We need a small servo motor for the positioning axes on our customers' packaging and assembly machines. The ones they buy now are too long for the bay or come with cables that can't be replaced. Think 40 mm frame, 50 W at 3,000 rpm, with a power cable and a feedback cable on it. It should hold 0.16 N m all day and give 0.48 N m in bursts. The drive is separate: three-phase, 24 to 48 V DC, and it reads a resolver (7 V, 8 kHz). Rated torque at 3,000 rpm has to be there on 24 V already; the bursts can wait for 48 V.

It bolts to existing gearboxes and brackets: 30 h7 pilot 2.5 mm high, four M4 screws on a 46 mm circle put in from the motor side, plain 8 h6 shaft 25 mm long. Belts pull 68 N sideways, 5 mm from the shaft's end, and push in with 39 N. Behind the mounting face there's 105 mm. The bay is 45 mm square, except on the cable side, where rigid parts may reach 50 mm from the shaft axis. Keep it under 600 g with cables. It gets washed down, so IP65, in air up to 40 °C, on an aluminium plate of at least 200 x 200 x 6 mm. The plugs are a round quick-lock power plug and an 8-pin M12, each on at least 180 mm of free cable. A damaged cable must be changeable without cutting or soldering a lead.

Plan on 10,000 a year and about €70 each in parts and labour. We have a normal motor works with machining, grinding, presses, winding, moulding and assembly, plus the usual suppliers for castings, forgings, profiles, sheet metal, sintered parts, rubber, boards and catalogue parts.

---

Lengths are in mm, rearward from the mounting face.

**What the brief comes down to**

- Power: 0.16 N m x 314 rad/s = 50 W.
- Belt load: 68 N acts 20 in front of the mounting face. With bearings centred at 6.5 and 54.5, the front one carries 68 x 74.5 / 48 = 106 N and the rear one 38 N.
- The M4 heads are 7 across on a 46 circle, so they come within 19.5 of the axis. That limits the stator's diameter.
- Water must be kept out at the shaft, the body joints and two cable exits.

**Design decisions**

1. **A 36 mm stator inside corner flutes.** The flutes leave room for the M4 heads and come to 19.4 from the axis. A 36 bore leaves 1.4 of wall there. A bigger stator would take that wall away.

2. **An extruded housing between die-cast ends.** One casting for flange and housing would save a joint. But 0.5° of draft over the housing's 39 takes 0.34 from a 1.4 wall. Milling all shells from bar avoids draft, but puts machine time into every flute, which €70 at this volume won't carry. So the housing is 6061-T6 extrusion, and the flange, rear shield, cover and cable outlets are A380 die castings, machined where they fit, seal or take screws.

3. **Twelve wound teeth instead of a one-piece stator.** In a closed ring, the gap between tooth shoes is about 1 mm at the bore, too tight for a winding needle to lay 0.54 wire in neat layers. Separate teeth are wound from outside, then laser-welded into a ring. The price is twelve joints. Each tooth is 40 sheets of 0.5 silicon steel, 20 long.

4. **Eight poles in two offset rows.** Twelve slots and eight poles cog every 15°. Two rows of magnets 7.5° apart largely cancel that. The 2 mm NdFeB magnets sit on an octagonal laminated core under a 0.2 glass band, with 0.4 running gap.

5. **22 turns of 0.5 wire per tooth.**
   - I estimate 72 µWb per tooth, or 0.71 T over 5.08 x 20.
   - Four coils in series, less 3% for the offset rows, give 1.5 x 4 x √2 x 4 x 22 x 72 µWb x 0.97 = 0.052 N m/A cold, and about 0.049 warm.
   - At 3.6 A, less 0.015 N m of drag, the shaft gets 0.16 N m.
   - Peak torque is about 0.49 N m at 11 A, allowing for saturation.
   - Back EMF is about 13.5 V peak between leads at 3,000 rpm. Warm copper adds 3.6 x √6 x 0.55 Ω = 4.9 V. That makes 18.4 V before inductance, so 24 V should drive rated torque.

6. **Heat goes to the mounting plate.** Warm copper loss is 3 x 3.6² x 0.55 Ω = 21 W. The wire carries 18 A/mm², which is only acceptable with a metal path outward, so the stator is shrunk and bonded into the aluminium.

7. **A light shrink fit, backed by compound and a dowel.** The stator is 0.05 larger than its seat. A heavier fit would strain the 1.4 walls. Aluminium grows more than steel, so the grip fades when warm; retaining compound and a 2 mm dowel then hold the stator. Peak torque puts 0.48 / 0.018 = 27 N on the dowel, or 8.5 MPa in shear.

8. **The front bearing held both ways, the rear one floating.** Two fixed bearings would fight the housing's growth. The rear 626 slides against a wave washer of about 20 N. The 39 N thrust exceeds that, so the front 608 is held by a shoulder and circlip in the flange, and a collar and circlip on the shaft. With a 3.3 kN catalogue rating, and the 106 N doubled to cover thrust, (3,300 / 212)³ = 3,770 million turns, or 21,000 h at 3,000 rpm.

9. **A C45 shaft, turned and ground.** The highest bending stress is in the relief beside the front bearing's shoulder, 7.7 across: 1,708 N mm / 44.8 mm³ = 38 MPa. Even a notch factor of 4 makes that only 152 MPa, against about 250 MPa for C45 in reversed bending.

10. **The rear bearing in its own shield, under the cover.** Putting it in the cover saves a casting, but then the resolver can't be reached with the shaft running in its bearings. With a shield, the resolver's stator is turned to zero and clamped in the open.

11. **Two cable outlets, each where its leads end.** One rear outlet would take the power leads past the rear bearing and resolver. The power outlet sits on the housing beside the connection ring; the feedback outlet sits on the cover. Both are 23 wide, inside the 25 between the flutes, so the mounting screws stay reachable.

12. **Plugs under the outlets.** Soldered cables would be cheaper, but a cable change would reach the winding. A three-way coupler sits in a silicone grommet's saddle, and a six-way one in a moulded guard that keeps the resolver leads off the turning nut. The earth core ends in a screwed lug.

**How each family is made**

- Housing: sawn extrusion, both seats bored in one chucking, then drilled and tapped.
- Castings: drafted walls, with stock left on fits. Flange, shield and cover are turned; outlets are milled and tapped. Outside shells are painted with fits, threads and the earth point masked.
- Laminations: blanked in carbide dies and bonded into stacks.
- Tooth end caps: moulded PPS-GF40, the rear ones round two pins. Lead guard: moulded PA6-GF30. Lead grommet: moulded silicone.
- Coils: machine-wound from pin to pin.
- Connection ring: four-layer FR4 board joining the coils in series and in star.
- Balance rings and resolver spacer: turned brass. Resolver clamps: stamped steel.
- Outlet gaskets: die-cut NBR, 1.5 thick in a 1.15 rebate, so squeezed 23%.
- Bought: bearings, seals, magnets, resolver, glands, couplers, terminals, cables and plugs.

**Cables**

The power cable is 7.5 across with four 0.5 mm² cores, about 215 free. The feedback cable is 6.8 across with three pairs, about 240 free. Each leaves through a low M12 x 1.5 metal gland. The earth core lies in a loop, so it comes taut last.

**Building it**

1. Insulate and wind the teeth, weld the ring, solder on the connection ring, test and impregnate.
2. Heat the housing to 170 °C and slide the stator in along the dowel to its shoulder. Solder in the phase leads and fit the grommet.
3. Build and balance the rotor, then press on the rear bearing.
4. Fit the front bearing, shim and circlip in the flange. Press in the shaft with the inner ring backed, then fit the shaft circlip and lip seal.
5. Guide the rotor into the stator and screw on the flange, then the shield with its wave washer.
6. Fit spacer, resolver and nut. Zero and clamp the resolver, then add the guard, put the resolver leads' socket in it, and close the cover.
7. Join the earth lug and couplers, slide the outlets home, screw them down, and tighten the gland nuts last.

To change a cable, reverse step 7 on its outlet.

**Where it stands against the brief**

- Pilot, M4 pattern, shaft and plugs: met as specified, with 30 h7 x 2.5, four 4.5 holes on 46, 8 h6 x 25, a round quick-lock plug and an 8-pin M12.
- Resolver: met, a 7 V, 8 kHz type.
- Length behind the face: met, 95 of 105.
- Bay: met, 40.1 over the rating film of 45. Cable side: met, 41.2 to the power gland's top of 50.
- Free cable: met, about 215 and 240 against 180.
- Shaft loads: met by calculation, with 21,000 h for the front bearing and 152 of 250 MPa in the shaft.
- Cable change without cutting or soldering: met.
- Torque, and rated speed on 24 V: to be tested. Neither torque has more than about 2% in hand. If one falls short, the stack must grow into the 10 left behind the cover.
- Mass: about 480 g estimated against 600; to be weighed.
- IP65: to be tested.
- 40 °C on the plate: to be tested. I expect about 90 °C in the winding.
- €70: not costed. Suppliers' prices and labour times have to be added up before release. Extrusion, die castings and machine-wound teeth serve it.

Trade-offs and open points:

- Without the plate the winding would reach about 135 °C. Class F allows that, but the NBR seals would get too hot, so the drive must be set to 3 A.
- There is no temperature sensor; the drive has to model the heat. Whether the buyer's drive does is still to be asked.
- At the tight end of the stator fit and in hard frost, the outer skin of the flutes may yield locally. This stays open: the stress there must be worked out, and the fit's tight end eased if it's too high.
- At the loose end, a warm stator relies on compound and dowel.

design.py (build123d, millimetres) builds the pieces and their assembly, and ends with product, the parts list, where each made piece names the folder of its shop programs. Its other words: bodies: what moves as one, the first standing still; joins: how the copies of a body hold; joints: a tree, each at 0 in the pose drawn; flexible: thin and springy; cables: drawn only; order: each copy with the way it comes from, and how far; show: about six seconds of the product at work; part_of: the larger machine; in_place: wound, tied or threaded where it sits; yearly: how many are made in a year; spec: the ratings, loads, sizes and flows of such a product; drives: what moves each axis; tools: tool points with their payload; tolerances: datums, sizes and fits that matter, by piece. Part 1 of 2:

FILE: design.py
"""50 W permanent-magnet servo motor, 40 mm frame, 12 slots and 8 poles, with resolver and two pigtails.

The motor's own frame: z runs along the shaft, rearward from the mounting face; the outlets are on -x.
"""
from math import asin, copysign, cos, degrees, radians, sin, sqrt, tan

from build123d import *


# Frame
FRAME = 40
FLUTE_AT, FLUTE_R, EDGE_R = 12.6, 3.8, 1  # the corner flutes clear the heads of M4 cap screws
PLATE_T, PLATE_R = 4.5, 2
HOUSING_FROM, HOUSING_TO, BODY_LENGTH = 14, 53, 95
PILOT_D, PILOT_H = 30, 2.5  # pilot 30 h7; it and the mounting face stay unpainted
MOUNT_PCD, MOUNT_HOLE = 46, 4.5  # four M4 on PCD 46
DRAFT, CORE_DRAFT, CAST_R = 0.5, 2, 0.55
LEAD_IN, EDGE_BREAK = 0.3, 0.2
SPIGOT_H, SPIGOT_PLAY = 3.2, 0.03
CORD, GROOVE_W, GROOVE_H, GROOVE_LAND = 1, 1.3, 0.8, 1  # O-rings squeezed by 20%

# Screws
M2, M2_CLEAR, M2_5, M2_5_CLEAR = 2, 2.4, 2.5, 2.8
PITCH = {M2: 0.4, M2_5: 0.45}
SPRING_WASHER = (2.6, 5.1, 0.6)  # DIN 127 M2.5: bore, outside, thickness
NUT_WASHER = (4.3, 9, 0.8)  # ISO 7089 M4
TIE_X, TIE_Y = 10.5, 17.3
BODY_SCREWS = [(TIE_X, -TIE_Y), (TIE_Y, TIE_X), (-TIE_X, TIE_Y), (-TIE_Y, -TIE_X)]  # one to a side
COVER_SCREWS = [(i * TIE_X, j * TIE_Y) for j in (-1, 1) for i in (-1, 1)]
SHIELD_SCREWS = [(x, j * y) for j in (-1, 1) for x, y in ((-16.6, 9.5), (16.9, 9))]  # uneven, so that shield and cover fit one way only
NOTCH_W, NOTCH_DEPTH = 5.6, 2.7
TIE_THREAD, SHIELD_THREAD, CLAMP_THREAD, POWER_THREAD, FEEDBACK_THREAD = 7, 4, 4.2, 3, 4  # tapped depths

# Bearings and shaft seal: bore, outside, width
FRONT_BEARING, FRONT_BEARING_Z = (8, 22, 7), 3  # 608, located
REAR_BEARING, REAR_BEARING_Z = (6, 19, 6), 51.5  # 626, sliding
SEAL, SEAL_Z, SEAL_GRIP = (8, 16, 4), -2.3, 0.2
SHIM = (16, 22, 0.2)  # DIN 988, chosen from 0.1 to 0.3 to take up the end play
CLIP_T, CLIP_GROOVE_D, CLIP_GROOVE_W = 1, 23, 1.1  # DIN 472 for a 22 mm bore
SHAFT_CLIP_T, SHAFT_GROOVE_D, SHAFT_GROOVE_W = 0.8, 7.6, 0.9  # DIN 471 for an 8 mm shaft
WAVE_WASHER, WAVE_FITTED = (15, 18.6, 0.2), 1.6  # 2.8 high when free; the lengths' +-0.33 leave 14 to 26 N
FLANGE_WEB_D, FLANGE_RELIEF_D, RELIEF_H = 15, 18, 0.5  # the shaft's circlip, spread, passes the web
FLANGE_HUB_D, FLANGE_HUB_TO, FLANGE_ROOM_D, FLANGE_ROOM_FROM = 25.8, 13, 32, 4
SHIM_Z = FRONT_BEARING_Z + FRONT_BEARING[2]
CLIP_Z = SHIM_Z + SHIM[2]
WAVE_Z = REAR_BEARING_Z + REAR_BEARING[2]

# Stator
TEETH, SHEET, SHEETS = 12, 0.5, 40
STACK, STACK_FROM = SHEET * SHEETS, 21.5  # each stack is gauged to 20 +-0.25; 1.3 is left between the front cheeks and the flange's spigot
STACK_MID, STACK_TO = STACK_FROM + STACK / 2, STACK_FROM + STACK
STATOR_D, STATOR_BORE = 36, 19.4
SHRINK_FIT, SHRINK_BAND = 0.05, 0.035  # as punched, in a seat H6: a light shrink fit, which spares the thin walls at the flutes, and is bonded as well
STOP_D, STOP_LEAD_IN, STOP_TO = 35.2, 0.15, 48  # the bore behind the stator's shoulder
TOOTH_W, SHOE_W, SHOE_X, YOKE_X = 2.6, 4.1, 10.45, 15.8
TONGUE_R, TONGUE_AT, PUNCH_R, WELD_R = 0.35, 17, 0.25, 0.3
DOWEL, DOWEL_Z, DOWEL_PLAY = (2, 4), 23, 0.1  # it runs in the groove of one tooth, and so brings the terminals to the window
LINER_T, LINER_REACH, LINER_LENGTH = 0.18, 2.7, 20.7  # the legs' reach from the tooth's middle
FOOT_H, CHEEK_H, CHEEK_X, INNER_CHEEK_H, INNER_CHEEK_W, OUTER_CHEEK_W = 0.4, 3, 16.55, 3.6, 4.9, 7
POST_H, POST_W, POST_SPAN, POST_R = 4.9, 1.1, 7.6, 17.2  # the connection ring's seat, 0.5 above the highest end turn
PIN_D, PIN_LENGTH, PIN_X, PIN_Y, PIN_FROM = 0.6, 5.5, 16.3, 1.25, 0.8
WIRE_D, WIRE_PITCH, CROSSOVER = 0.5, 0.55, 0.43  # the pitch has room for the enamel, 0.54 across, which is not drawn
LAYERS = [range(8, -1, -1), range(0, 8), range(7, 2, -1)]  # the places of 9 + 8 + 5 turns, counted from the shoe
WRAP_Z, WRAP_BEND = STACK / 2 + 3.8, 0.6
RING_D, RING_BORE, RING_T, PIN_HOLE = 34.6, 20, 0.8, 0.9
RING_Z = STACK_TO + POST_H
LEAD_D, LEAD_HOLE, LEAD_X, LEAD_PITCH, LEAD_H = 1.3, 1.1, -11.6, 2.5, 1.2  # the phase leads run straight out between the pins, 0.75 clear of the rear shield
LEAD_PLACES, LEAD_Z = [(LEAD_X, j * LEAD_PITCH) for j in (1, 0, -1)], RING_Z + RING_T + LEAD_H
BARREL_D, BARREL_FROM, BARREL_TO, LEG_D = 1.7, 0.8, 3.2, 0.9

# Rotor
POLES, ROWS, SKEW = 8, 2, 7.5
CORE_AF, CORE_BORE, PRESS_FIT = 14.2, 9, 0.03
PUNCHED_BORE = 8.98  # JS10 as punched, and so 0.02 to 0.08 tight on the shaft; the key takes the torque
KEY_W, KEY_FLOOR, KEY_PLAY = 2, 3.6, 0.1
MAGNET_W, MAGNET_T, MAGNET_EDGE = 5.4, 2, 0.8
BAND_T = 0.2
BALANCE_D, BALANCE_T = 17, 2.5

# Shaft
SHAFT_D, SHAFT_OUT = 8, 25  # 8 h6 x 25, plain
JOURNAL_FIT, TAIL_PLAY, TAIL_FLAT, TAIL_FLAT_Z = 0.004, 0.01, 2.1, 66  # journals k5
COLLAR_D, NECK_D = 11, 8.4
SPACER_BORE, SPACER_D, SPACER_LIP = 6.1, 9, 0.5  # it stands past the journal's end by its lip
TAIL_THREAD, TAIL_PITCH, TAIL_RELIEF, SHAFT_END = 4, 0.7, (3, 1.5), 84
RELIEF_W, RELIEF_DEPTH = 1, 0.15
CENTRE_D = 2  # centre holes for grinding

# Rear shield and resolver
SHIELD_D, SHIELD_RIM_D, SHIELD_TO = 34, 35.4, 66
SHIELD_HUB_D, SHIELD_HUB_FROM, SHIELD_ROOM_D, SHIELD_ROOM_TO = 23, 51, 29.4, 58.5
SHIELD_WEB_D = 14.6  # wider than the resolver's rotor, which so has nothing to rub on
EAR_T, EAR_R, EAR_HOLE = 2, 1.95, 2.2
COVER_GROOVE_Z = 59.5
RESOLVER_Z, RESOLVER_LENGTH = 61.5, 16
RESOLVER_D, RESOLVER_NECK_D, RESOLVER_BORE = 25, 22.6, 14.6
RESOLVER_ROTOR_D, TAIL_D = 14, 5
RESOLVER_TO = RESOLVER_Z + RESOLVER_LENGTH
HEEL_D, HEEL_H = 32, 0.3
CLAMPS, CLAMP_R, CLAMP_T, CLAMP_W, CLAMP_TOE = 3, 14.4, 1.2, 4.6, 11.5
CLAMP_ANGLES, CLAMP_Z = [k * 360 / CLAMPS for k in range(CLAMPS)], SHIELD_TO + HEEL_H
SPACER_LENGTH = RESOLVER_Z - WAVE_Z

# Lead guard
GUARD_BORE, GUARD_WALL, GUARD_ROOF, GUARD_FROM, GUARD_TO = 23, 0.85, 1, 66.5, 85.8
GUARD_R = 0.5  # the inside corners under the roof; the outside one is a wall more
GUARD_ANGLES, GUARD_FOOT_W, GUARD_SPOT_D, GUARD_PLAY = (90, 270), 4.4, 6, 0.25
BAFFLE_BORE, BAFFLE_D, BAFFLE_FROM = 14.6, 16.6, 78.2
GATE_W, GATE_X, NOTCH_FOR_CLAMP, SHUT_OFF = 10.8, 7.7, (6.6, 1.5), 3  # the opening for the leads, and a notch over each clamp's toe
CRADLE, CRADLE_PLAY = (4, 13.8), 0.1

# Rear cover
COVER_FLUTE_AT, COVER_END_R = 12.8, 0.8
RECESS_X, RECESS_Y, RECESS_R, RECESS_Z = 7.2, 14.3, 2.5, 91.5
COVER_MOUTH_D, COVER_MOUTH_TO, COVER_LEAD_TO, COVER_BORE_TO = 35.8, 57.5, 59.2, 70
COVER_ROOM_D, COVER_ROOM_TO, COVER_ROOM_DRAFT = 32, 90, 1.5
COVER_DOME_D, COVER_DOME_TO = 26, 92.6
EAR_PLAY = 0.25
LABEL, LABEL_Z, FILM = (19, 32, 2), 71, 0.1  # width, length, corner

# Power outlet; its own x runs along the shaft and its z outward
PAD_W, PAD_H = 23, 1.5
GASKET_T, REBATE, GASKET_PLAY = 1.5, 1.15, 0.05  # sheet of +-0.15 is squeezed by 13 to 32% when the rim seats
RIM, OUTLET_WALL, REBATE_R, SCREW_RIM_R, SCREW_BOSS_R = 0.9, 2.5, 1.6, 2, 3.4
PAD_X = FRAME / 2 + PAD_H
OUTLET_DRAFT, OUTLET_R = 0.75, 0.8
POWER_H, POWER_ROOF = 15, 3.5
POWER_LENGTH, POWER_Z = HOUSING_TO - HOUSING_FROM, (HOUSING_TO + HOUSING_FROM) / 2
POWER_SCREW_ROWS = [(25, 9.3), (49.7, 7.5)]  # z and y
POWER_NOTCH_R, POWER_NOTCH_PLAY, POWER_NOTCH_DEPTH = 2.1, 0.3, 3.5
POWER_SCREWS = [(z - POWER_Z, j * y) for z, y in POWER_SCREW_ROWS for j in (-1, 1)]
POWER_GLAND_Z, GLAND_BOSS_R = 22, 9
WINDOW_LENGTH, WINDOW_W = 3.2, 7.4
GROMMET_DEPTH, GROMMET_COLLAR, GROMMET_COLLAR_H, GROMMET_GRIP = 3.8, 0.4, 0.8, 0.1
EARTH_Z, EARTH_Y, LUG_T, LUG_REACH, EARTH_LOOP_R = 27.5, 1, 0.5, 8, 4.5
PHASE_COUPLER, PHASE_COUPLER_PITCH = (4.6, 10, 16), 3  # thickness, width and mated length
PHASE_COUPLER_X, PHASE_COUPLER_TO = -27.3, 44
SADDLE_LENGTH, SADDLE_WALL, SADDLE_LIP = 3, 1.5, 0.5

# Feedback outlet
FEEDBACK_LENGTH, FEEDBACK_W, FEEDBACK_H, FEEDBACK_Z = 24, 23, 11.8, 81.3
SEAT_X, SEAT_PLAY = 19.4, 0.3  # flat milled on the cover
FEEDBACK_SCREW_INSET, FEEDBACK_CBORE = 3.1, (4.2, 3)
FEEDBACK_SCREWS = [(i * (FEEDBACK_LENGTH / 2 - FEEDBACK_SCREW_INSET), j * (FEEDBACK_W / 2 - FEEDBACK_SCREW_INSET)) for i in (-1, 1) for j in (-1, 1)]
COUPLER, COUPLER_PITCH, COUPLER_FLANGE = (3.4, 9.4, 11), 1.25, 1  # thickness, width and mated length
COUPLER_X, COUPLER_Z = -6.8, GUARD_TO + COUPLER[0] / 2  # the back of the resolver's socket
PLUG_SHOWS, PLUG_ENTERS, SHROUD, CRIMP_AT = 3.5, 3, 0.5, 3  # of both couplers
COVER_WINDOW, COVER_WINDOW_AT = (10, 11, 2.5), 3.7  # the plug goes in through it

# Glands: thread, pitch, thread length, across flats, hexagon's height, whole height. Their bodies go in with thread sealant.
POWER_GLAND = (12, 1.5, 6, 13, 2.4, 4.7)
FEEDBACK_GLAND = (12, 1.5, 5, 14, 3, 5.4)
GLAND_SLEEVE = (10, 2.2)  # the nut's threaded sleeve

POWER_CABLE_D, FEEDBACK_CABLE_D, CORE_D, PAIR_D = 7.5, 6.8, 1.4, 0.8
POWER_RUN, FEEDBACK_RUN = 9, 7.5  # each cable runs straight through its gland
CONNECTOR_D, CONNECTOR_AT, CONNECTOR_HEADING = 18.8, (-6.5, -104), -25
CAP_LENGTH, GRIP_TO, SHELL_D, SHELL_TO = 13.5, 36, 15.6, 47
SHELL_FROM, INSERT_FROM, PLUG_ENTRY = 6, 12, 3
WRAP_FROM, WRAP_W = 11.5, 15.5  # the label round the power plug
PLUG_D, PLUG_AT, PLUG_HEADING = 15, (-46.5, -98.5), -39
MOULDING_LENGTH, NUT_TO, PLUG_THREAD_TO, CARRIER_D, CARRIER_TO = 31.7, 38, 47, 10.4, 48.6  # M12 x 1, A-coded, IEC 61076-2-101

UP = (Align.CENTER, Align.CENTER, Align.MIN)
DOWN = (Align.CENTER, Align.CENTER, Align.MAX)


def level(z):
    return Plane.XY.offset(z)


def side(x, z=0):
    """A plane on the outlets' side, facing outward; its x runs rearward along the shaft."""
    return Plane(origin=(-x, 0, z), x_dir=(0, 0, 1), z_dir=(-1, 0, 0))


def polar(r, angle):
    return r * cos(radians(angle)), r * sin(radians(angle))


def section(*points):
    """A half section through (diameter, z) points, to be revolved about z."""
    with BuildSketch(Plane.XZ) as sketch:
        with BuildLine():
            Polyline(*[(d / 2, z) for d, z in points], close=True)
        make_face()
    return sketch.sketch


def ring_section(bore, outside, width, z=0):
    return section((bore, z), (outside, z), (outside, z + width), (bore, z + width))


def drafted(sketch, height, angle, toward=(0, 0, 1)):
    """The sketch raised or lowered by height; going up, its walls lean in by angle."""
    with BuildPart() as prism:
        extrude(sketch, height, dir=toward)
        draft([face for face in prism.faces() if abs(face.normal_at().Z) < 0.01], level(sketch.bounding_box().min.Z), angle)
    return prism.part


def groove(d, z):
    """The section points of an O-ring groove that starts at z in a spigot."""
    return [(d - SPIGOT_PLAY, z), (d - 2 * GROOVE_H, z), (d - 2 * GROOVE_H, z + GROOVE_W), (d - SPIGOT_PLAY, z + GROOVE_W)]


def tapped_hole(d, depth):
    """The section of a blind tapped hole below z = 0, drilled 1.5 pitches deeper."""
    core, drilled = d - PITCH[d], depth + 1.5 * PITCH[d]
    return section((0, 0), (d, 0), (d, -depth), (core, -depth), (core, -drilled), (0, -drilled - 0.18 * core))


def make_tapped_hole(d, depth):
    with BuildPart() as hole:
        revolve(tapped_hole(d, depth), Axis.Z)
    return hole.part


def body_outline(flute_at=FLUTE_AT):
    """The square with four corner flutes."""
    with BuildSketch() as outline:
        Rectangle(FRAME, FRAME)
        with GridLocations(2 * flute_at + FRAME / 2, 2 * flute_at + FRAME / 2, 2, 2):
            RectangleRounded(FRAME / 2, FRAME / 2, FLUTE_R, mode=Mode.SUBTRACT)
        fillet([v for v in outline.vertices() if max(abs(v.X), abs(v.Y)) > FRAME / 2 - 0.01], EDGE_R)
    return outline.sketch


# ---------------------------------------------------------------- shells

def flange_body():
    """The flange's plate and fluted neck, as they leave the die."""
    with BuildPart() as body:
        add(drafted(body_outline(), HOUSING_FROM, DRAFT))
        with BuildSketch():
            RectangleRounded(FRAME, FRAME, PLATE_R)
        extrude(amount=PLATE_T, taper=DRAFT)
    return body.part


def cored_room(hub_d, hub_to, outer_d, mouth, floor):
    """The section of a cored pocket round a bearing hub, drafted down to its round floor."""
    slope = tan(radians(CORE_DRAFT))
    with BuildSketch(Plane.XZ) as room:
        with BuildLine():
            Polyline((0, hub_to), (hub_d / 2, hub_to), (hub_d / 2 + abs(hub_to - floor) * slope, floor), (outer_d / 2 - abs(mouth - floor) * slope, floor),
                     (outer_d / 2 + slope, mouth + copysign(1, mouth - floor)), (0, mouth + copysign(1, mouth - floor)), close=True)
        make_face()
        fillet([v for v in room.vertices() if abs(v.Y - floor) < 0.01], 0.8)
    return room.sketch


def mounting_face(flange):
    return flange.faces().filter_by(Plane.XY).filter_by_position(Axis.Z, -LEAD_IN, LEAD_IN)[0]


def make_front_flange():
    spigot, spigot_to = STATOR_D - SPIGOT_PLAY, HOUSING_FROM + SPIGOT_H
    seat, web_z = FRONT_BEARING[1], FRONT_BEARING_Z - RELIEF_H
    with BuildPart() as flange:
        add(flange_body())
        # pilot
        revolve(section((0, 0), (PILOT_D, 0), (PILOT_D, LEAD_IN - PILOT_H), (PILOT_D - 2 * LEAD_IN, -PILOT_H), (0, -PILOT_H)), Axis.Z)
        # spigot with its O-ring groove
        revolve(section((0, HOUSING_FROM), (spigot, HOUSING_FROM), *groove(STATOR_D, spigot_to - GROOVE_LAND - GROOVE_W),
                        (spigot, spigot_to - LEAD_IN), (spigot - 2 * LEAD_IN, spigot_to), (0, spigot_to)), Axis.Z)
        # cored room round the bearing hub
        revolve(cored_room(FLANGE_HUB_D, FLANGE_HUB_TO, FLANGE_ROOM_D, spigot_to, FLANGE_ROOM_FROM), Axis.Z, mode=Mode.SUBTRACT)
        # seal seat, web, bearing seat and circlip groove
        revolve(section((0, -PILOT_H), (SEAL[1] + 2 * LEAD_IN, -PILOT_H), (SEAL[1], LEAD_IN - PILOT_H), (SEAL[1], SEAL_Z + SEAL[2]),
                        (FLANGE_WEB_D, SEAL_Z + SEAL[2]), (FLANGE_WEB_D, web_z), (FLANGE_RELIEF_D, web_z), (FLANGE_RELIEF_D, FRONT_BEARING_Z),
                        (seat, FRONT_BEARING_Z), (seat, CLIP_Z + CLIP_T - CLIP_GROOVE_W), (CLIP_GROOVE_D, CLIP_Z + CLIP_T - CLIP_GROOVE_W),
                        (CLIP_GROOVE_D, CLIP_Z + CLIP_T), (seat, CLIP_Z + CLIP_T), (seat, FLANGE_HUB_TO - LEAD_IN), (seat + 2 * LEAD_IN, FLANGE_HUB_TO),
                        (0, FLANGE_HUB_TO)), Axis.Z, mode=Mode.SUBTRACT)
        # mounting holes
        with PolarLocations(MOUNT_PCD / 2, 4, 45):
            Cylinder(MOUNT_HOLE / 2, PLATE_T, align=UP, mode=Mode.SUBTRACT)
        # notches and holes for the body screws
        with BuildSketch():
            with PolarLocations(0, 4):
                with Locations((TIE_X, -TIE_Y - NOTCH_W / 2)):
                    SlotCenterToCenter(NOTCH_W, NOTCH_W, rotation=90)
        extrude(amount=NOTCH_DEPTH, mode=Mode.SUBTRACT)
        with Locations(*BODY_SCREWS):
            Cylinder(M2_5_CLEAR / 2, HOUSING_FROM, align=UP, mode=Mode.SUBTRACT)
        # broken edges round the mounting face, its notches and its holes
        chamfer([edge for edge in mounting_face(flange.part).edges() if (edge @ 0.5).length > PILOT_D / 2 + LEAD_IN], EDGE_BREAK)
    return flange.part


def housing_outline():
    """The extrusion's outside, with the pad for the power outlet."""
    with BuildSketch() as outline:
        add(body_outline())
        with Locations((-FRAME / 2, 0)):
            RectangleRounded(2 * PAD_H, PAD_W, 0.4)
    return outline.sketch


def stator_stop():
    """Section points of the stator's shoulder, the room for the connection ring, and the cone down to the shield's seat."""
    return [(STATOR_D, STACK_TO), (STOP_D + 2 * STOP_LEAD_IN, STACK_TO), (STOP_D, STACK_TO + STOP_LEAD_IN), (STOP_D, STOP_TO), (SHIELD_D, STOP_TO + (STOP_D - SHIELD_D) / 2)]


def make_stator_housing():
    with BuildPart() as housing:
        extrude(level(HOUSING_FROM) * housing_outline(), HOUSING_TO - HOUSING_FROM)
        # stator seat, its shoulder, and the rear shield's seat
        revolve(section((0, HOUSING_FROM), (STATOR_D + 2 * LEAD_IN, HOUSING_FROM), (STATOR_D, HOUSING_FROM + LEAD_IN), *stator_stop(),
                        (SHIELD_D, HOUSING_TO - LEAD_IN), (SHIELD_D + 2 * LEAD_IN, HOUSING_TO), (0, HOUSING_TO)), Axis.Z, mode=Mode.SUBTRACT)
        # tapped holes in both ends
        with Locations(*[Location((x, y, HOUSING_FROM), (180, 0, 0)) for x, y in BODY_SCREWS], *[(x, y, HOUSING_TO) for x, y in COVER_SCREWS]):
            add(make_tapped_hole(M2_5, TIE_THREAD), mode=Mode.SUBTRACT)
        with Locations(*[(x, y, HOUSING_TO) for x, y in SHIELD_SCREWS]):
            add(make_tapped_hole(M2, SHIELD_THREAD), mode=Mode.SUBTRACT)
        # lead window, earth hole and dowel hole under the outlet, and the outlet's blind holes
        with BuildSketch(side(PAD_X)):
            with Locations((LEAD_Z, 0)):
                SlotOverall(WINDOW_W, WINDOW_LENGTH, rotation=90)
            with Locations((EARTH_Z, EARTH_Y)):
                Circle(M2_5 / 2)
            with Locations((DOWEL_Z, 0)):
                Circle(DOWEL[0] / 2)
        extrude(amount=-PAD_X / 2, mode=Mode.SUBTRACT)
        with Locations(*[side(PAD_X, POWER_Z) * Pos(*at) for at in POWER_SCREWS]):
            add(make_tapped_hole(M2, POWER_THREAD), mode=Mode.SUBTRACT)
    return housing.part


def ears(play=0):
    """The rear shield's four ears."""
    with BuildSketch() as sketch:
        for at in SHIELD_SCREWS:
            SlotCenterPoint(Vector(at).normalized() * SHIELD_D / 2, at, 2 * (EAR_R + play))
    return sketch.sketch


def shield_rim():
    """The cast rim that carries the ears."""
    with BuildSketch(level(HOUSING_TO)) as rim:
        Circle(SHIELD_RIM_D / 2)
        add(ears())
        Circle(SHIELD_ROOM_D / 2, mode=Mode.SUBTRACT)
    return rim.sketch


def make_rear_shield():
    outside, front, top = SHIELD_D - SPIGOT_PLAY, HOUSING_TO - SPIGOT_H, SHIELD_TO + HEEL_H
    seat, seat_to = REAR_BEARING[1], WAVE_Z + WAVE_FITTED
    with BuildPart() as shield:
        revolve(section((seat + 2 * LEAD_IN, SHIELD_HUB_FROM), (SHIELD_HUB_D + 1, SHIELD_HUB_FROM), (SHIELD_HUB_D + 1, front), (outside - 2 * LEAD_IN, front), (outside, front + LEAD_IN),
                        *groove(SHIELD_D, front + GROOVE_LAND), *groove(SHIELD_D, COVER_GROOVE_Z),
                        (outside, top - LEAD_IN), (outside - 2 * LEAD_IN, top), (HEEL_D, top), (HEEL_D, SHIELD_TO),
                        (RESOLVER_D + 2 * LEAD_IN, SHIELD_TO), (RESOLVER_D, SHIELD_TO - LEAD_IN), (RESOLVER_D, RESOLVER_Z),
                        (RESOLVER_NECK_D, RESOLVER_Z), (RESOLVER_NECK_D, RESOLVER_Z - RELIEF_H), (SHIELD_WEB_D, RESOLVER_Z - RELIEF_H),
                        (SHIELD_WEB_D, seat_to), (seat, seat_to), (seat, SHIELD_HUB_FROM + LEAD_IN)), Axis.Z)
        add(drafted(shield_rim(), EAR_T, OUTLET_DRAFT))
        revolve(cored_room(SHIELD_HUB_D, SHIELD_HUB_FROM, SHIELD_ROOM_D, front, SHIELD_ROOM_TO), Axis.Z, mode=Mode.SUBTRACT)
        with Locations(*[(x, y, HOUSING_TO) for x, y in SHIELD_SCREWS]):
            Cylinder(EAR_HOLE / 2, EAR_T, align=UP, mode=Mode.SUBTRACT)
        # tapped holes for the clamps and the lead guard, and spot faces through the heel for the guard's feet
        with Locations(*[(*polar(CLAMP_R, angle), SHIELD_TO) for angle in (*CLAMP_ANGLES, *GUARD_ANGLES)]):
            add(make_tapped_hole(M2, CLAMP_THREAD), mode=Mode.SUBTRACT)
        with Locations(*[(*polar(CLAMP_R, angle), SHIELD_TO) for angle in GUARD_ANGLES]):
            Cylinder(GUARD_SPOT_D / 2, HEEL_H, align=UP, mode=Mode.SUBTRACT)
    return shield.part


def cover_body():
    """The cover's outside, as it leaves the die."""
    with BuildPart() as body:
        add(drafted(level(HOUSING_TO) * body_outline(COVER_FLUTE_AT), BODY_LENGTH - HOUSING_TO, DRAFT))
        chamfer(body.faces().sort_by(Axis.Z)[-1].edges(), COVER_END_R / 2)
        # recesses for the screw heads
        with BuildSketch(level(RECESS_Z)):
            with GridLocations(2 * RECESS_X + FRAME / 4, 2 * RECESS_Y + FRAME / 4, 2, 2):
                RectangleRounded(FRAME / 4, FRAME / 4, RECESS_R)
        extrude(amount=BODY_LENGTH - RECESS_Z, taper=-CORE_DRAFT, mode=Mode.SUBTRACT)
    return body.part


def cover_room():
    """The cored room for the resolver and its leads."""
    narrow = COVER_ROOM_D - 2 * (COVER_ROOM_TO - COVER_BORE_TO) * tan(radians(COVER_ROOM_DRAFT))
    return [(COVER_ROOM_D, COVER_BORE_TO), (narrow, COVER_ROOM_TO), (COVER_DOME_D, COVER_DOME_TO), (0, COVER_DOME_TO)]


def make_rear_cover():
    with BuildPart() as cover:
        add(cover_body())
        # mouth, lead-in for the O-ring, and the bore that centres it on the shield
        revolve(section((0, HOUSING_TO), (COVER_MOUTH_D, HOUSING_TO), (COVER_MOUTH_D, COVER_MOUTH_TO), (SHIELD_D, COVER_LEAD_TO),
                        (SHIELD_D, COVER_BORE_TO), *cover_room()), Axis.Z, mode=Mode.SUBTRACT)
        # pockets for the shield's ears and screws
        extrude(level(HOUSING_TO) * ears(EAR_PLAY), COVER_MOUTH_TO - HOUSING_TO, mode=Mode.SUBTRACT)
        with Locations(*[(x, y, HOUSING_TO) for x, y in COVER_SCREWS]):
            Cylinder(M2_5_CLEAR / 2, RECESS_Z - HOUSING_TO, align=UP, mode=Mode.SUBTRACT)
        # seat, window and tapped holes for the feedback outlet
        with BuildSketch(side(SEAT_X, FEEDBACK_Z - FEEDBACK_LENGTH / 2 - SEAT_PLAY)):
            Rectangle(FRAME, FRAME, align=(Align.MIN, Align.CENTER))
        extrude(amount=1, mode=Mode.SUBTRACT)
        with BuildSketch(side(SEAT_X, FEEDBACK_Z)):
            with Locations((COVER_WINDOW_AT, 0)):
                RectangleRounded(*COVER_WINDOW)
        extrude(amount=-SEAT_X / 2, mode=Mode.SUBTRACT)
        with Locations(*[side(SEAT_X, FEEDBACK_Z) * Pos(*at) for at in FEEDBACK_SCREWS]):
            add(make_tapped_hole(M2, FEEDBACK_THREAD), mode=Mode.SUBTRACT)
    return cover.part


def outlet_opening(length, width, screws, boss_at, wall, boss_r, corner_r):
    """What lies inside an outlet's walls and round its screw bosses; boss_at is the place of a gland that stands in a boss."""
    with BuildSketch() as opening:
        Rectangle(length - 2 * wall, width - 2 * wall)
        if boss_at:
            with Locations((boss_at, 0)):
                Circle(GLAND_BOSS_R - wall)
        for x, y in screws:
            if length / 2 - abs(x) < 2 * SCREW_BOSS_R:  # a boss in a corner runs into both walls
                with Locations((x + copysign(boss_r, x), y + copysign(boss_r, y))):
                    RectangleRounded(4 * boss_r, 4 * boss_r, boss_r, mode=Mode.SUBTRACT)
            else:
                SlotCenterPoint((x, y + copysign(boss_r, y)), (x, y), 2 * boss_r, mode=Mode.SUBTRACT)
        # in and out again rounds its corners
        offset(amount=-corner_r)
        offset(amount=corner_r)
    return opening.sketch


POWER_PLAN = (POWER_LENGTH, PAD_W, POWER_SCREWS, POWER_GLAND_Z - POWER_Z)
FEEDBACK_PLAN = (FEEDBACK_LENGTH, FEEDBACK_W, FEEDBACK_SCREWS, None)


def outlet_mouth(plan):
    return outlet_opening(*plan, OUTLET_WALL, SCREW_BOSS_R, 1)


def outlet_rebate(plan, play=0):
    """The gasket's bed. It passes inside the screws, so these lie outside the seal."""
    return outlet_opening(*plan, RIM + play, SCREW_RIM_R + play, REBATE_R - play)


def outlet_core(mouth, depth):
    with BuildPart() as core:
        add(drafted(mouth, depth, CORE_DRAFT))
        fillet(core.faces().sort_by(Axis.Z)[-1].edges(), CAST_R)
    return core.part


def power_room():
    """Cored to the roof, and less deep under the gland, for the length of its thread."""
    with BuildSketch() as deep:
        add(outlet_mouth(POWER_PLAN))
        with Locations((POWER_GLAND_Z - POWER_Z + GLAND_BOSS_R, 0)):
            RectangleRounded(FRAME, PAD_W - 2 * OUTLET_WALL, 1, align=(Align.MIN, Align.CENTER), mode=Mode.INTERSECT)
    return outlet_core(outlet_mouth(POWER_PLAN), POWER_H - POWER_GLAND[2]) + outlet_core(deep.sketch, POWER_H - POWER_ROOF)


def feedback_room():
    return outlet_core(outlet_mouth(FEEDBACK_PLAN), FEEDBACK_H - FEEDBACK_GLAND[2])


def outlet_shell(plan, height, room):
    length, width, _, boss_at = plan
    with BuildPart() as shell:
        with BuildSketch() as outline:
            RectangleRounded(length, width, OUTLET_R)
            if boss_at:
                with Locations((boss_at, 0)):
                    Circle(GLAND_BOSS_R)
        add(drafted(outline.sketch, height, OUTLET_DRAFT))
        chamfer(shell.faces().sort_by(Axis.Z)[-1].edges(), LEAD_IN)
        add(room, mode=Mode.SUBTRACT)
    return shell.part


def power_outlet_casting():
    with BuildPart() as casting:
        add(outlet_shell(POWER_PLAN, POWER_H, power_room()))
        # notches for the screw heads; the rear ones open to the end as well
        with BuildSketch(level(POWER_H - POWER_NOTCH_DEPTH)):
            for x, y in POWER_SCREWS:
                longer = POWER_NOTCH_R * (x > 0)
                with Locations((x + longer - POWER_NOTCH_PLAY * (x > 0), y + copysign(POWER_NOTCH_R, y))):
                    RectangleRounded(2 * (POWER_NOTCH_R + longer + POWER_NOTCH_PLAY), 4 * POWER_NOTCH_R, POWER_NOTCH_R)
        extrude(amount=POWER_NOTCH_DEPTH, taper=-CORE_DRAFT, mode=Mode.SUBTRACT)
    return casting.part


def make_power_outlet():
    with BuildPart() as outlet:
        add(power_outlet_casting())
        extrude(outlet_rebate(POWER_PLAN), REBATE, dir=(0, 0, 1), mode=Mode.SUBTRACT)
        with Locations(*POWER_SCREWS):
            Hole(M2_CLEAR / 2)
        with Locations((POWER_GLAND_Z - POWER_Z, 0, POWER_H)):
            Cylinder(POWER_GLAND[0] / 2, POWER_GLAND[2] + POWER_GLAND[1], align=DOWN, mode=Mode.SUBTRACT)
    return outlet.part


def feedback_outlet_casting():
    return outlet_shell(FEEDBACK_PLAN, FEEDBACK_H, feedback_room())


def make_feedback_outlet():
    with BuildPart() as outlet:
        add(feedback_outlet_casting())
        extrude(outlet_rebate(FEEDBACK_PLAN), REBATE, dir=(0, 0, 1), mode=Mode.SUBTRACT)
        with Locations(*[(x, y, FEEDBACK_H) for x, y in FEEDBACK_SCREWS]):
            CounterBoreHole(M2_CLEAR / 2, FEEDBACK_CBORE[0] / 2, FEEDBACK_CBORE[1])
        with Locations((0, 0, FEEDBACK_H)):
            Cylinder(FEEDBACK_GLAND[0] / 2, FEEDBACK_GLAND[2], align=DOWN, mode=Mode.SUBTRACT)
    return outlet.part


def gasket(plan):
    """At its free thickness. Its adhesive back keeps it in the outlet's rebate."""
    with BuildPart() as sheet:
        with BuildSketch():
            add(outlet_rebate(plan, GASKET_PLAY))
            add(outlet_mouth(plan), mode=Mode.SUBTRACT)
        extrude(amount=GASKET_T)
    return sheet.part


def make_power_gasket():
    return gasket(POWER_PLAN)


def make_feedback_gasket():
    return gasket(FEEDBACK_PLAN)


def make_lead_grommet():
    """It fills the lead window and holds each phase lead in a hole of its own. Its collar lies on the pad, and carries a saddle into which the phase socket snaps."""
    (thick, width, _), saddle_x = PHASE_COUPLER, PHASE_COUPLER_TO - LEAD_Z
    seat = -PHASE_COUPLER_X - PAD_X - thick / 2
    top = seat + thick + SADDLE_WALL
    with BuildPart() as grommet:
        for grown, height in ((GROMMET_GRIP, -GROMMET_DEPTH), (GROMMET_COLLAR, GROMMET_COLLAR_H)):
            with BuildSketch():
                SlotOverall(WINDOW_W + 2 * grown, WINDOW_LENGTH + 2 * grown, rotation=90)
            extrude(amount=height)
        Box(-saddle_x, WINDOW_W - WINDOW_LENGTH, GROMMET_COLLAR_H, align=(Align.MAX, Align.CENTER, Align.MIN))
        with BuildSketch(Plane.YZ.offset(saddle_x)):
            with BuildLine():
                Polyline((0, 0), (width / 2 + SADDLE_WALL + SADDLE_LIP, 0), (width / 2 + SADDLE_WALL, top), (width / 2 + SADDLE_LIP, top), (width / 2 - SADDLE_LIP, seat + thick),
                         (width / 2, seat + thick), (width / 2, seat), (0, seat))
                mirror(about=Plane.YZ)
            make_face()
        extrude(amount=-SADDLE_LENGTH)
        with Locations(*[(0, y) for _, y in LEAD_PLACES]):
            Hole(LEAD_D / 2)
    return grommet.part


def make_label():
    with BuildPart() as label:
        with BuildSketch():
            RectangleRounded(*LABEL)
        extrude(amount=FILM)
    return label.part


# ---------------------------------------------------------------- stator

def make_stator_lamination():
    """One T of the segmented core; its tongue lies in the next one's groove, and the laser weld between them in a notch below the outside."""
    half = 180 / TEETH
    with BuildPart() as lamination:
        with BuildSketch() as tee:
            Circle((STATOR_D + SHRINK_FIT) / 2)
            Circle(STATOR_BORE / 2, mode=Mode.SUBTRACT)
            Polygon((0, 0), polar(STATOR_D, -half), polar(STATOR_D, half), align=None, mode=Mode.INTERSECT)
            for j in (-1, 1):
                with Locations(((SHOE_X + YOKE_X) / 2, j * (TOOTH_W + STATOR_BORE) / 2)):
                    RectangleRounded(YOKE_X - SHOE_X, STATOR_BORE, PUNCH_R, mode=Mode.SUBTRACT)
                with Locations((SHOE_X, j * (SHOE_W + STATOR_BORE) / 2)):
                    Rectangle(SHOE_W, STATOR_BORE, mode=Mode.SUBTRACT)
            fillet([v for v in tee.vertices() if abs(abs(v.Y) - SHOE_W / 2) < 0.01], PUNCH_R)
            with Locations(polar(TONGUE_AT, half)):
                Circle(TONGUE_R)
            with Locations(polar(TONGUE_AT, -half)):
                Circle(TONGUE_R, mode=Mode.SUBTRACT)
            with Locations(*[polar(STATOR_D / 2, j * half) for j in (-1, 1)]):
                Circle(WELD_R, mode=Mode.SUBTRACT)
            # groove for the winder's chuck and the dowel
            with Locations((PAD_X - DOWEL[1] - DOWEL_PLAY, 0)):
                RectangleRounded(DOWEL[0], DOWEL[0] + DOWEL_PLAY, PUNCH_R, align=(Align.MIN, Align.CENTER), mode=Mode.SUBTRACT)
        extrude(amount=SHEET)
    return lamination.part


def make_slot_liner():
    """The winding line's inserter cuts it from the reel and folds it cold into each flank of a tooth. Its ends stand out and locate the insulators."""
    with BuildPart() as liner:
        with BuildSketch() as channel:
            with Locations((SHOE_X, TOOTH_W / 2)):
                RectangleRounded(YOKE_X - SHOE_X, YOKE_X, 2 * LINER_T, align=Align.MIN)
            with Locations((SHOE_X + LINER_T, TOOTH_W / 2 + LINER_T)):
                RectangleRounded(YOKE_X - SHOE_X - 2 * LINER_T, YOKE_X, LINER_T, align=Align.MIN, mode=Mode.SUBTRACT)
            with Locations((SHOE_X, LINER_REACH)):
                Rectangle(YOKE_X - SHOE_X, YOKE_X, align=Align.MIN, mode=Mode.SUBTRACT)
        extrude(amount=LINER_LENGTH / 2, both=True)
    return liner.part


def inner_cheek(to):
    with BuildSketch() as cheek:
        with Locations((STATOR_BORE / 2, 0)):
            Rectangle(to - STATOR_BORE / 2, INNER_CHEEK_W, align=(Align.MIN, Align.CENTER))
    return cheek.sketch


def outer_cheek(start):
    with BuildSketch() as cheek:
        with Locations((start, 0)):
            Rectangle(CHEEK_X - start, OUTER_CHEEK_W, align=(Align.MIN, Align.CENTER))
    return cheek.sketch


def terminal_cheek(start):
    """A thicker outer cheek, round at its back."""
    with BuildSketch() as cheek:
        with Locations((start, 0)):
            Rectangle(POST_R, POST_SPAN, align=(Align.MIN, Align.CENTER))
        Circle(POST_R, mode=Mode.INTERSECT)
    return cheek.sketch


def end_cap(outer, inner_h, outer_h):
    """A foot between the liners, a round crown for the end turns, and two cheeks."""
    crown = TOOTH_W / 2 + LINER_T
    with BuildPart() as cap:
        with BuildSketch():
            add([inner_cheek(SHOE_X), outer(YOKE_X)])
            with Locations((SHOE_X, 0)):
                Rectangle(YOKE_X - SHOE_X, TOOTH_W, align=(Align.MIN, Align.CENTER))
        extrude(amount=FOOT_H)
        with BuildSketch(Plane.YZ.offset(SHOE_X)):
            with Locations((0, FOOT_H)):
                Circle(crown)
                Rectangle(2 * crown, crown, align=(Align.CENTER, Align.MAX), mode=Mode.SUBTRACT)
        extrude(amount=YOKE_X - SHOE_X)
        for cheek, height in ((inner_cheek(SHOE_X + LINER_T), inner_h), (outer(YOKE_X - LINER_T), outer_h)):
            add(drafted(level(FOOT_H) * cheek, height - FOOT_H, DRAFT))
    return cap.part


def make_tooth_insulator():
    """The front end cap."""
    return end_cap(outer_cheek, INNER_CHEEK_H, CHEEK_H)


def make_terminal_insulator():
    """The rear end cap, moulded round two pins; its origin lies between them. The inner cheek and two posts seat the connection ring."""
    with BuildPart() as insulator:
        with Locations((-PIN_X, 0)):
            add(end_cap(terminal_cheek, POST_H, POST_H))
        # the cheek is low between the posts, where the wire is wrapped
        with BuildSketch(level(CHEEK_H)):
            Rectangle(2 * (POST_R - YOKE_X), POST_SPAN - 2 * POST_W)
        extrude(amount=POST_H - CHEEK_H, taper=-DRAFT, mode=Mode.SUBTRACT)
        with Locations(*[(0, j * PIN_Y, PIN_FROM) for j in (-1, 1)]):
            Cylinder(PIN_D / 2, PIN_LENGTH, align=UP, mode=Mode.SUBTRACT)
    return insulator.part


def coil_sides():
    """Each straight run of the wire in winding order: x, y, and the z at which it turns. The turns step over at the rear."""
    first, end = (SHOE_X + YOKE_X - (len(LAYERS[0]) - 1) * WIRE_PITCH) / 2, STACK / 2 + FOOT_H
    runs = []
    for layer, places in enumerate(LAYERS):
        y = TOOTH_W / 2 + LINER_T + (layer + 0.5) * WIRE_PITCH
        for place in places:
            x, climbs = first + place * WIRE_PITCH, place == places[-1]
            runs += [(x, -y, -end), (x, y, end + (layer + 0.6 * climbs) * CROSSOVER)]
    return runs


def lead_out(x, y, z):
    """From the run at x, y up, outward and round the pin on its side."""
    hand, wrap_r = copysign(1, y), (PIN_D + WIRE_D) / 2
    corner, pin, up = Vector(x, y, WRAP_Z), Vector(PIN_X, hand * PIN_Y, WRAP_Z), Vector(0, 0, 1)
    heading = (pin - corner).normalized().rotate(Axis.Z, hand * degrees(asin(wrap_r / (pin - corner).length)))
    touch = pin + heading.rotate(Axis.Z, hand * 90) * wrap_r
    with BuildLine() as line:
        Line((x, y, z), corner - up * WRAP_BEND)
        TangentArc(corner - up * WRAP_BEND, corner + heading * WRAP_BEND, tangent=up)
        Line(corner + heading * WRAP_BEND, touch)
        TangentArc(touch, 2 * pin - touch, tangent=heading)
    return line.edges()


def coil_path():
    """The wire's middle, from one pin to the other."""
    runs = coil_sides()
    with BuildLine() as wire:
        add(lead_out(*runs[0]))
        for (x, y, turn), (next_x, next_y, next_turn) in zip(runs, runs[1:]):
            TangentArc((x, y, turn), (next_x, next_y, turn), tangent=(0, 0, turn))
            if (next_x, next_y, next_turn) != runs[-1]:
                Line((next_x, next_y, turn), (next_x, next_y, next_turn))
        add(lead_out(next_x, next_y, turn))
    return wire.wire()


def make_coil():
    path = coil_path()
    with BuildPart() as coil:
        with BuildSketch(Plane(origin=path @ 0, z_dir=path % 0)):
            Circle(WIRE_D / 2)
        sweep(path=path)
    return coil.part


def coil_ends():
    """The pins of each coil's start and finish."""
    return [[tuple(Vector(PIN_X, j * PIN_Y).rotate(Axis.Z, k * 360 / TEETH))[:2] for j in (-1, 1)] for k in range(TEETH)]


def make_connection_ring():
    with BuildPart() as board:
        with BuildSketch():
            Circle(RING_D / 2)
            Circle(RING_BORE / 2, mode=Mode.SUBTRACT)
            with Locations(*[end for ends in coil_ends() for end in ends]):
                Circle(PIN_HOLE / 2, mode=Mode.SUBTRACT)
            with Locations(*LEAD_PLACES):
                Circle(LEAD_HOLE / 2, mode=Mode.SUBTRACT)
        extrude(amount=RING_T)
    return board.part


# ---------------------------------------------------------------- rotor

def shaft_profile():
    """Diameter and z of the shaft's outline, from the output end to the tail."""
    front, rear, core = FRONT_BEARING[0] + JOURNAL_FIT, REAR_BEARING[0] + JOURNAL_FIT, CORE_BORE + PRESS_FIT
    collar_to, core_to, tail_to = STACK_FROM - BALANCE_T, STACK_TO + BALANCE_T + 1, RESOLVER_TO - 0.5
    journal_to, tail, (relief_d, relief_w) = RESOLVER_Z - SPACER_LIP, TAIL_D - TAIL_PLAY, TAIL_RELIEF
    return [(SHAFT_D - 1, -SHAFT_OUT), (SHAFT_D, 0.5 - SHAFT_OUT), (SHAFT_D, FRONT_BEARING_Z - SHAFT_GROOVE_W), (front, FRONT_BEARING_Z), (front, SHIM_Z),
            (COLLAR_D, SHIM_Z), (COLLAR_D, collar_to), (core, collar_to), (core, core_to - 1), (NECK_D, core_to),
            (NECK_D, REAR_BEARING_Z), (rear, REAR_BEARING_Z), (rear, journal_to - 0.6), (rear - 0.3, journal_to), (tail, journal_to),
            (tail, tail_to - LEAD_IN), (tail - 2 * LEAD_IN, tail_to), (relief_d, tail_to), (relief_d, tail_to + relief_w),
            (TAIL_THREAD, tail_to + relief_w), (TAIL_THREAD, SHAFT_END - 0.5), (TAIL_THREAD - 1, SHAFT_END)]


def shaft_reliefs():
    """Diameter and start of the relief beside each shoulder."""
    seats = [(FRONT_BEARING[0], SHIM_Z - RELIEF_W), (CORE_BORE, STACK_FROM - BALANCE_T), (REAR_BEARING[0], REAR_BEARING_Z), (TAIL_D, RESOLVER_Z - SPACER_LIP)]
    return [(d - 2 * RELIEF_DEPTH, z) for d, z in seats]


def make_shaft():
    centre_depth = CENTRE_D / 2 / tan(radians(30))
    with BuildPart() as shaft:
        revolve(section((0, centre_depth - SHAFT_OUT), (CENTRE_D, -SHAFT_OUT), *shaft_profile(), (CENTRE_D, SHAFT_END), (0, SHAFT_END - centre_depth)), Axis.Z)
        # grinding reliefs at the shoulders
        for d, z in shaft_reliefs():
            revolve(ring_section(d, d + 1, RELIEF_W, z), Axis.Z, mode=Mode.SUBTRACT)
        # groove for the circlip that holds the front bearing to its collar
        revolve(ring_section(SHAFT_GROOVE_D, COLLAR_D, SHAFT_GROOVE_W, FRONT_BEARING_Z - SHAFT_GROOVE_W), Axis.Z, mode=Mode.SUBTRACT)
        # keyway that clocks the laminations
        with BuildSketch(Plane.YZ.offset(KEY_FLOOR)):
            with Locations((0, (STACK_FROM + REAR_BEARING_Z) / 2)):
                SlotCenterToCenter(REAR_BEARING_Z - STACK_FROM, KEY_W, rotation=90)
        extrude(amount=CORE_BORE, mode=Mode.SUBTRACT)
        # flat that clocks the resolver's rotor
        with Locations((TAIL_FLAT, 0, TAIL_FLAT_Z)):
            Box(TAIL_D, TAIL_D, SHAFT_END - TAIL_FLAT_Z, align=(Align.MIN, Align.CENTER, Align.MIN), mode=Mode.SUBTRACT)
    return shaft.part


def make_rotor_lamination():
    """The flats stand half the skew off the key, so the row that is turned over stands a whole skew off the other."""
    with BuildPart() as lamination:
        with BuildSketch() as disc:
            RegularPolygon(CORE_AF / 2, POLES, major_radius=False, rotation=(360 / POLES + SKEW) / 2)
            fillet(disc.vertices(), PUNCH_R)
            Circle(PUNCHED_BORE / 2, mode=Mode.SUBTRACT)
            with Locations((KEY_FLOOR + KEY_PLAY, 0)):
                RectangleRounded(KEY_W, KEY_W - KEY_PLAY, PUNCH_R, align=(Align.MIN, Align.CENTER))
        extrude(amount=SHEET / 2, both=True)
    return lamination.part


def make_magnet():
    """A loaf, thin at its edges against cogging."""
    base, w = CORE_AF / 2, MAGNET_W / 2
    with BuildPart() as magnet:
        with BuildSketch():
            with BuildLine():
                Polyline((base + MAGNET_EDGE, w), (base, w), (base, -w), (base + MAGNET_EDGE, -w))
                ThreePointArc((base + MAGNET_EDGE, -w), (base + MAGNET_T, 0), (base + MAGNET_EDGE, w))
            make_face()
        extrude(amount=STACK / ROWS)
    return magnet.part


def make_magnet_band():
    """Glass tape in resin, turned round after curing."""
    # the resin also fills the gaps between the loaves' crowns
    with BuildPart() as band:
        Cylinder(CORE_AF / 2 + MAGNET_T + BAND_T, STACK, align=UP)
        Cylinder(CORE_AF / 2 + MAGNET_T, STACK, align=UP, mode=Mode.SUBTRACT)
    return band.part


def make_balance_ring():
    # each rotor's rings are drilled to its own unbalance, to G2.5; those holes are left out
    with BuildPart() as ring:
        revolve(ring_section(CORE_BORE, BALANCE_D, BALANCE_T), Axis.Z)
        chamfer(ring.edges().filter_by(GeomType.CIRCLE), LEAD_IN)
    return ring.part


def make_resolver_spacer():
    """The resolver's rotor seats on it, and it on the bearing's inner ring. The nut is tightened to 1 N m over its own drag:
    1.25 kN, or about 60 MPa on the spacer and on the shaft's shoulder, and 180 in the thread's relief."""
    with BuildPart() as spacer:
        revolve(ring_section(SPACER_BORE, SPACER_D, SPACER_LENGTH), Axis.Z)
        chamfer(spacer.edges().filter_by(GeomType.CIRCLE), LEAD_IN)
    return spacer.part


def make_resolver_clamp():
    """Its heel is round about the screw, so it stays inside the cover's bore however it swings."""
    with BuildPart() as clamp:
        with BuildSketch() as plate:
            Circle(CLAMP_W / 2)
            Rectangle(CLAMP_R - CLAMP_TOE, CLAMP_W, align=(Align.MAX, Align.CENTER))
            fillet(plate.vertices().group_by(Axis.X)[0], 1)
            Circle(EAR_HOLE / 2, mode=Mode.SUBTRACT)
        extrude(amount=CLAMP_T)
    return clamp.part

def guard_room():
    """The inside of the lead guard, with the baffle round the nut, the opening for the leads and the notches over the clamps."""
    under, slope, (notch_w, notch_h) = GUARD_TO - GUARD_ROOF, 2 * tan(radians(DRAFT)), NOTCH_FOR_CLAMP
    depth, lean = under - GUARD_FROM, (under - BAFFLE_FROM) * slope
    with BuildPart() as room:
        half = section((0, GUARD_FROM), (GUARD_BORE, GUARD_FROM), (GUARD_BORE - depth * slope, under), (BAFFLE_D, under),
                       (BAFFLE_D - lean, BAFFLE_FROM), (BAFFLE_BORE + lean, BAFFLE_FROM), (BAFFLE_BORE, under), (0, under))
        revolve(half, Axis.Z)
        fillet(room.edges().filter_by(GeomType.CIRCLE).group_by(Axis.Z)[-1], GUARD_R)
        with BuildSketch(level(GUARD_FROM)):
            with Locations((GATE_X, 0)):
                Rectangle(GATE_X, GATE_W, align=(Align.MIN, Align.CENTER))
        extrude(amount=depth + GUARD_ROOF, taper=SHUT_OFF)
        with BuildSketch(level(GUARD_FROM)):
            with PolarLocations(GUARD_BORE / 2, CLAMPS):
                Rectangle(notch_w / 2, notch_w)
        extrude(amount=notch_h, taper=SHUT_OFF)
    return room.part


def make_lead_guard():
    """A cap over the resolver. It shuts the turning nut off from the six leads, and carries their socket, facing the cover's window."""
    outside, height, (thick, width, _) = GUARD_BORE / 2 + GUARD_WALL, GUARD_TO - GUARD_FROM, COUPLER
    with BuildPart() as guard:
        with Locations(level(GUARD_FROM)):
            Cone(outside, outside - height * tan(radians(DRAFT)), height, align=UP)
        fillet(guard.edges().sort_by(Axis.Z)[-1], GUARD_R + GUARD_WALL)
        # two feet, with pads that reach down beside the resolver's flange
        with BuildSketch(level(GUARD_FROM), mode=Mode.PRIVATE) as feet:
            for angle in GUARD_ANGLES:
                SlotCenterPoint(polar(outside, angle), polar(CLAMP_R, angle), GUARD_FOOT_W)
        add([drafted(foot, CLAMP_Z + CLAMP_T - GUARD_FROM, SHUT_OFF) for foot in feet.sketch.faces()])
        with BuildSketch(level(GUARD_FROM)):
            add(feet.sketch_local)
            Circle(RESOLVER_D / 2 + GUARD_PLAY, mode=Mode.SUBTRACT)
        extrude(amount=SHIELD_TO - GUARD_FROM)
        with Locations(*[polar(CLAMP_R, angle) for angle in GUARD_ANGLES]):
            Hole(EAR_HOLE / 2, GUARD_TO)
        add(guard_room(), mode=Mode.SUBTRACT)
        # cradle, rooted in the roof's round edge: its grooves take the socket's flange, against the plug's push and pull
        with BuildSketch(level(GUARD_TO - GUARD_R), mode=Mode.PRIVATE) as cradle:
            with Locations((COUPLER_X - COUPLER_FLANGE / 2, 0)):
                Rectangle(*CRADLE)
                Rectangle(COUPLER_FLANGE + 2 * CRADLE_PLAY, width + 2 * (COUPLER_FLANGE + CRADLE_PLAY), mode=Mode.SUBTRACT)
                Rectangle(CRADLE[0], width + 2 * CRADLE_PLAY, align=(Align.MAX, Align.CENTER), mode=Mode.SUBTRACT)
                Rectangle(CRADLE[0], width - COUPLER_PITCH, mode=Mode.SUBTRACT)
        add([drafted(jaw, GUARD_R + thick, DRAFT) for jaw in cradle.sketch.faces()])
    return guard.part


# ---------------------------------------------------------------- bought parts

def make_ring(bore, outside, width):
    with BuildPart() as ring:
        revolve(ring_section(bore, outside, width), Axis.Z)
    return ring.part


def make_inner_race(bore, outside, width):
    shoulder = bore + 0.32 * (outside - bore)
    with BuildPart() as race:
        revolve(ring_section(bore, shoulder, width), Axis.Z)
        chamfer(race.edges().filter_by(GeomType.CIRCLE).group_by(SortBy.RADIUS)[0], LEAD_IN)
        with Locations(level(width / 2)):
            Torus(shoulder / 2 + 1, 1.5, mode=Mode.SUBTRACT)
    return race.part


def make_outer_race(bore, outside, width):
    """With its balls and both seals."""
    seal, land = bore + 0.32 * (outside - bore) + 0.1, bore + 0.68 * (outside - bore)
    with BuildPart() as race:
        revolve(section((seal, 0.3), (land, 0.3), (land, 0), (outside, 0), (outside, width), (land, width), (land, width - 0.3), (seal, width - 0.3)), Axis.Z)
        chamfer(race.edges().filter_by(GeomType.CIRCLE).group_by(SortBy.RADIUS)[-1], LEAD_IN)
        with Locations(level(width / 2)):
            Torus(seal / 2 + 1, 1.5)
    return race.part


def make_shaft_seal():
    """Its open side faces outward, against water and a gearbox's oil."""
    bore, outside, width = SEAL[0], SEAL[1] + SEAL_GRIP, SEAL[2]
    with BuildPart() as seal:
        revolve(section((bore + 0.8, 0), (outside, 0), (outside, width), (outside - 1.8, width), (outside - 1.8, 1), (bore + 2, 1),
                        (bore + 2, width - 0.6), (bore + 0.6, width - 0.6), (bore - 0.2, width - 1.3), (bore + 0.8, 1.4)), Axis.Z)
    return seal.part


def make_circlip():
    with BuildPart() as clip:
        with BuildSketch():
            Circle(CLIP_GROOVE_D / 2)
            with Locations((0.6, 0)):
                Circle(CLIP_GROOVE_D / 2 - 1.9, mode=Mode.SUBTRACT)
            with Locations(polar(9.3, -25), polar(9.3, 25)):
                Circle(2)
                Circle(1, mode=Mode.SUBTRACT)
            Polygon((0, 0), polar(CLIP_GROOVE_D, -16), polar(CLIP_GROOVE_D, 16), align=None, mode=Mode.SUBTRACT)
        extrude(amount=CLIP_T)
    return clip.part


def make_shaft_circlip():
    with BuildPart() as clip:
        with BuildSketch():
            with Locations((-0.3, 0)):
                Circle(SHAFT_GROOVE_D / 2 + 1.2)
            with Locations(polar(5.5, -20), polar(5.5, 20)):
                Circle(1.5)
                Circle(0.6, mode=Mode.SUBTRACT)
            Circle(SHAFT_GROOVE_D / 2, mode=Mode.SUBTRACT)
            Rectangle(SHAFT_GROOVE_D, 1, align=(Align.MIN, Align.CENTER), mode=Mode.SUBTRACT)
        extrude(amount=SHAFT_CLIP_T)
    return clip.part


def make_wave_washer():
    """Three waves, pressed to the fitted height."""
    bore, outside, thickness = WAVE_WASHER
    with BuildPart() as washer:
        for angle in range(0, 121, 10):
            with BuildSketch(Plane.XZ.rotated((0, 0, angle))):
                with Locations((bore / 2, (WAVE_FITTED - thickness) * (1 - cos(radians(3 * angle))) / 2)):
                    Rectangle((outside - bore) / 2, thickness, align=Align.MIN)
        wave = loft(mode=Mode.PRIVATE)
        with PolarLocations(0, 3):
            add(wave)
    return washer.part


def make_o_ring(seat_d):
    with BuildPart() as ring:
        Torus((seat_d - CORD) / 2, CORD / 2)
    return ring.part


def make_resolver_stator():
    step = SHIELD_TO + HEEL_H - RESOLVER_Z
    with BuildPart() as stator:
        revolve(section((RESOLVER_BORE, 0), (RESOLVER_D - SPIGOT_PLAY, 0), (RESOLVER_D - SPIGOT_PLAY, step), (RESOLVER_NECK_D, step),
                        (RESOLVER_NECK_D, RESOLVER_LENGTH), (RESOLVER_BORE, RESOLVER_LENGTH)), Axis.Z)
    return stator.part


def make_resolver_rotor():
    """Its bore has a flat at the rear."""
    with BuildPart() as rotor:
        revolve(ring_section(TAIL_D, RESOLVER_ROTOR_D, RESOLVER_LENGTH), Axis.Z)
        with Locations((TAIL_FLAT + TAIL_PLAY, 0, RESOLVER_LENGTH)):
            Box(1, TAIL_D, RESOLVER_LENGTH / 2, align=(Align.MIN, Align.CENTER, Align.MAX))
    return rotor.part


def make_cap_screw(d, length):
    """ISO 4762."""
    head, key = {M2: (3.8, 1.5), M2_5: (4.5, 2)}[d]
    with BuildPart() as screw:
        revolve(section((0, -length), (0.76 * d, -length), (d, 0.12 * d - length), (d, 0), (head, 0), (head, 0.9 * d), (head - 0.16 * d, d), (0, d)), Axis.Z)
        with BuildSketch(level(d)):
            RegularPolygon(key / 2, 6, major_radius=False)
        extrude(amount=-0.55 * d, mode=Mode.SUBTRACT)
    return screw.part


def make_pan_screw(length, crown=0.55):
    """ISO 7045 M2.5; DIN 7985 has a lower crown."""
    d, head, height = M2_5, 5, 2.1
    with BuildPart() as screw:
        revolve(section((0, -length), (0.76 * d, -length), (d, 0.12 * d - length), (d, 0), (head, 0), (head, height), (0, height)), Axis.Z)
        fillet(screw.edges().group_by(Axis.Z)[-1], crown * height)
        with BuildSketch(level(height)):
            Rectangle(1.1 * d, 0.25 * d)
            Rectangle(0.25 * d, 1.1 * d)
        extrude(amount=-0.6 * height, mode=Mode.SUBTRACT)
    return screw.part


def make_spring_washer():
    """DIN 127, pressed flat."""
    with BuildPart() as washer:
        revolve(ring_section(*SPRING_WASHER), Axis.Z, 352)
    return washer.part


def make_nut():
    """ISO 10511 M4, with its nylon insert."""
    with BuildPart() as nut:
        with BuildSketch():
            RegularPolygon(3.5, 6, major_radius=False)
        extrude(amount=3.2)
        revolve(section((4, 0), (7, 0), (8.1, 0.43), (8.1, 2.77), (7, 3.2), (4, 3.2)), Axis.Z, mode=Mode.INTERSECT)
        revolve(section((4, 3.2), (6.6, 3.2), (6.6, 4.5), (5.6, 5), (4, 5)), Axis.Z)
    return nut.part


def make_gland(sizes, cable_d):
    """The body of a low metal gland: thread below z = 0, and hexagon. Its insert, which grips jacket and braid, stays undrawn."""
    thread, _, length, flats, hex_h, _ = sizes
    with BuildPart() as gland:
        with BuildSketch():
            RegularPolygon(flats / 2, 6, major_radius=False)
        extrude(amount=hex_h)
        revolve(section((0, 0), (1.16 * flats, 0), (1.16 * flats, hex_h - 0.5), (flats, hex_h), (0, hex_h)), Axis.Z, mode=Mode.INTERSECT)
        Cylinder(thread / 2, length, align=DOWN)
        with Locations(level(hex_h)):
            CounterBoreHole(cable_d / 2, GLAND_SLEEVE[0] / 2, GLAND_SLEEVE[1])
    return gland.part
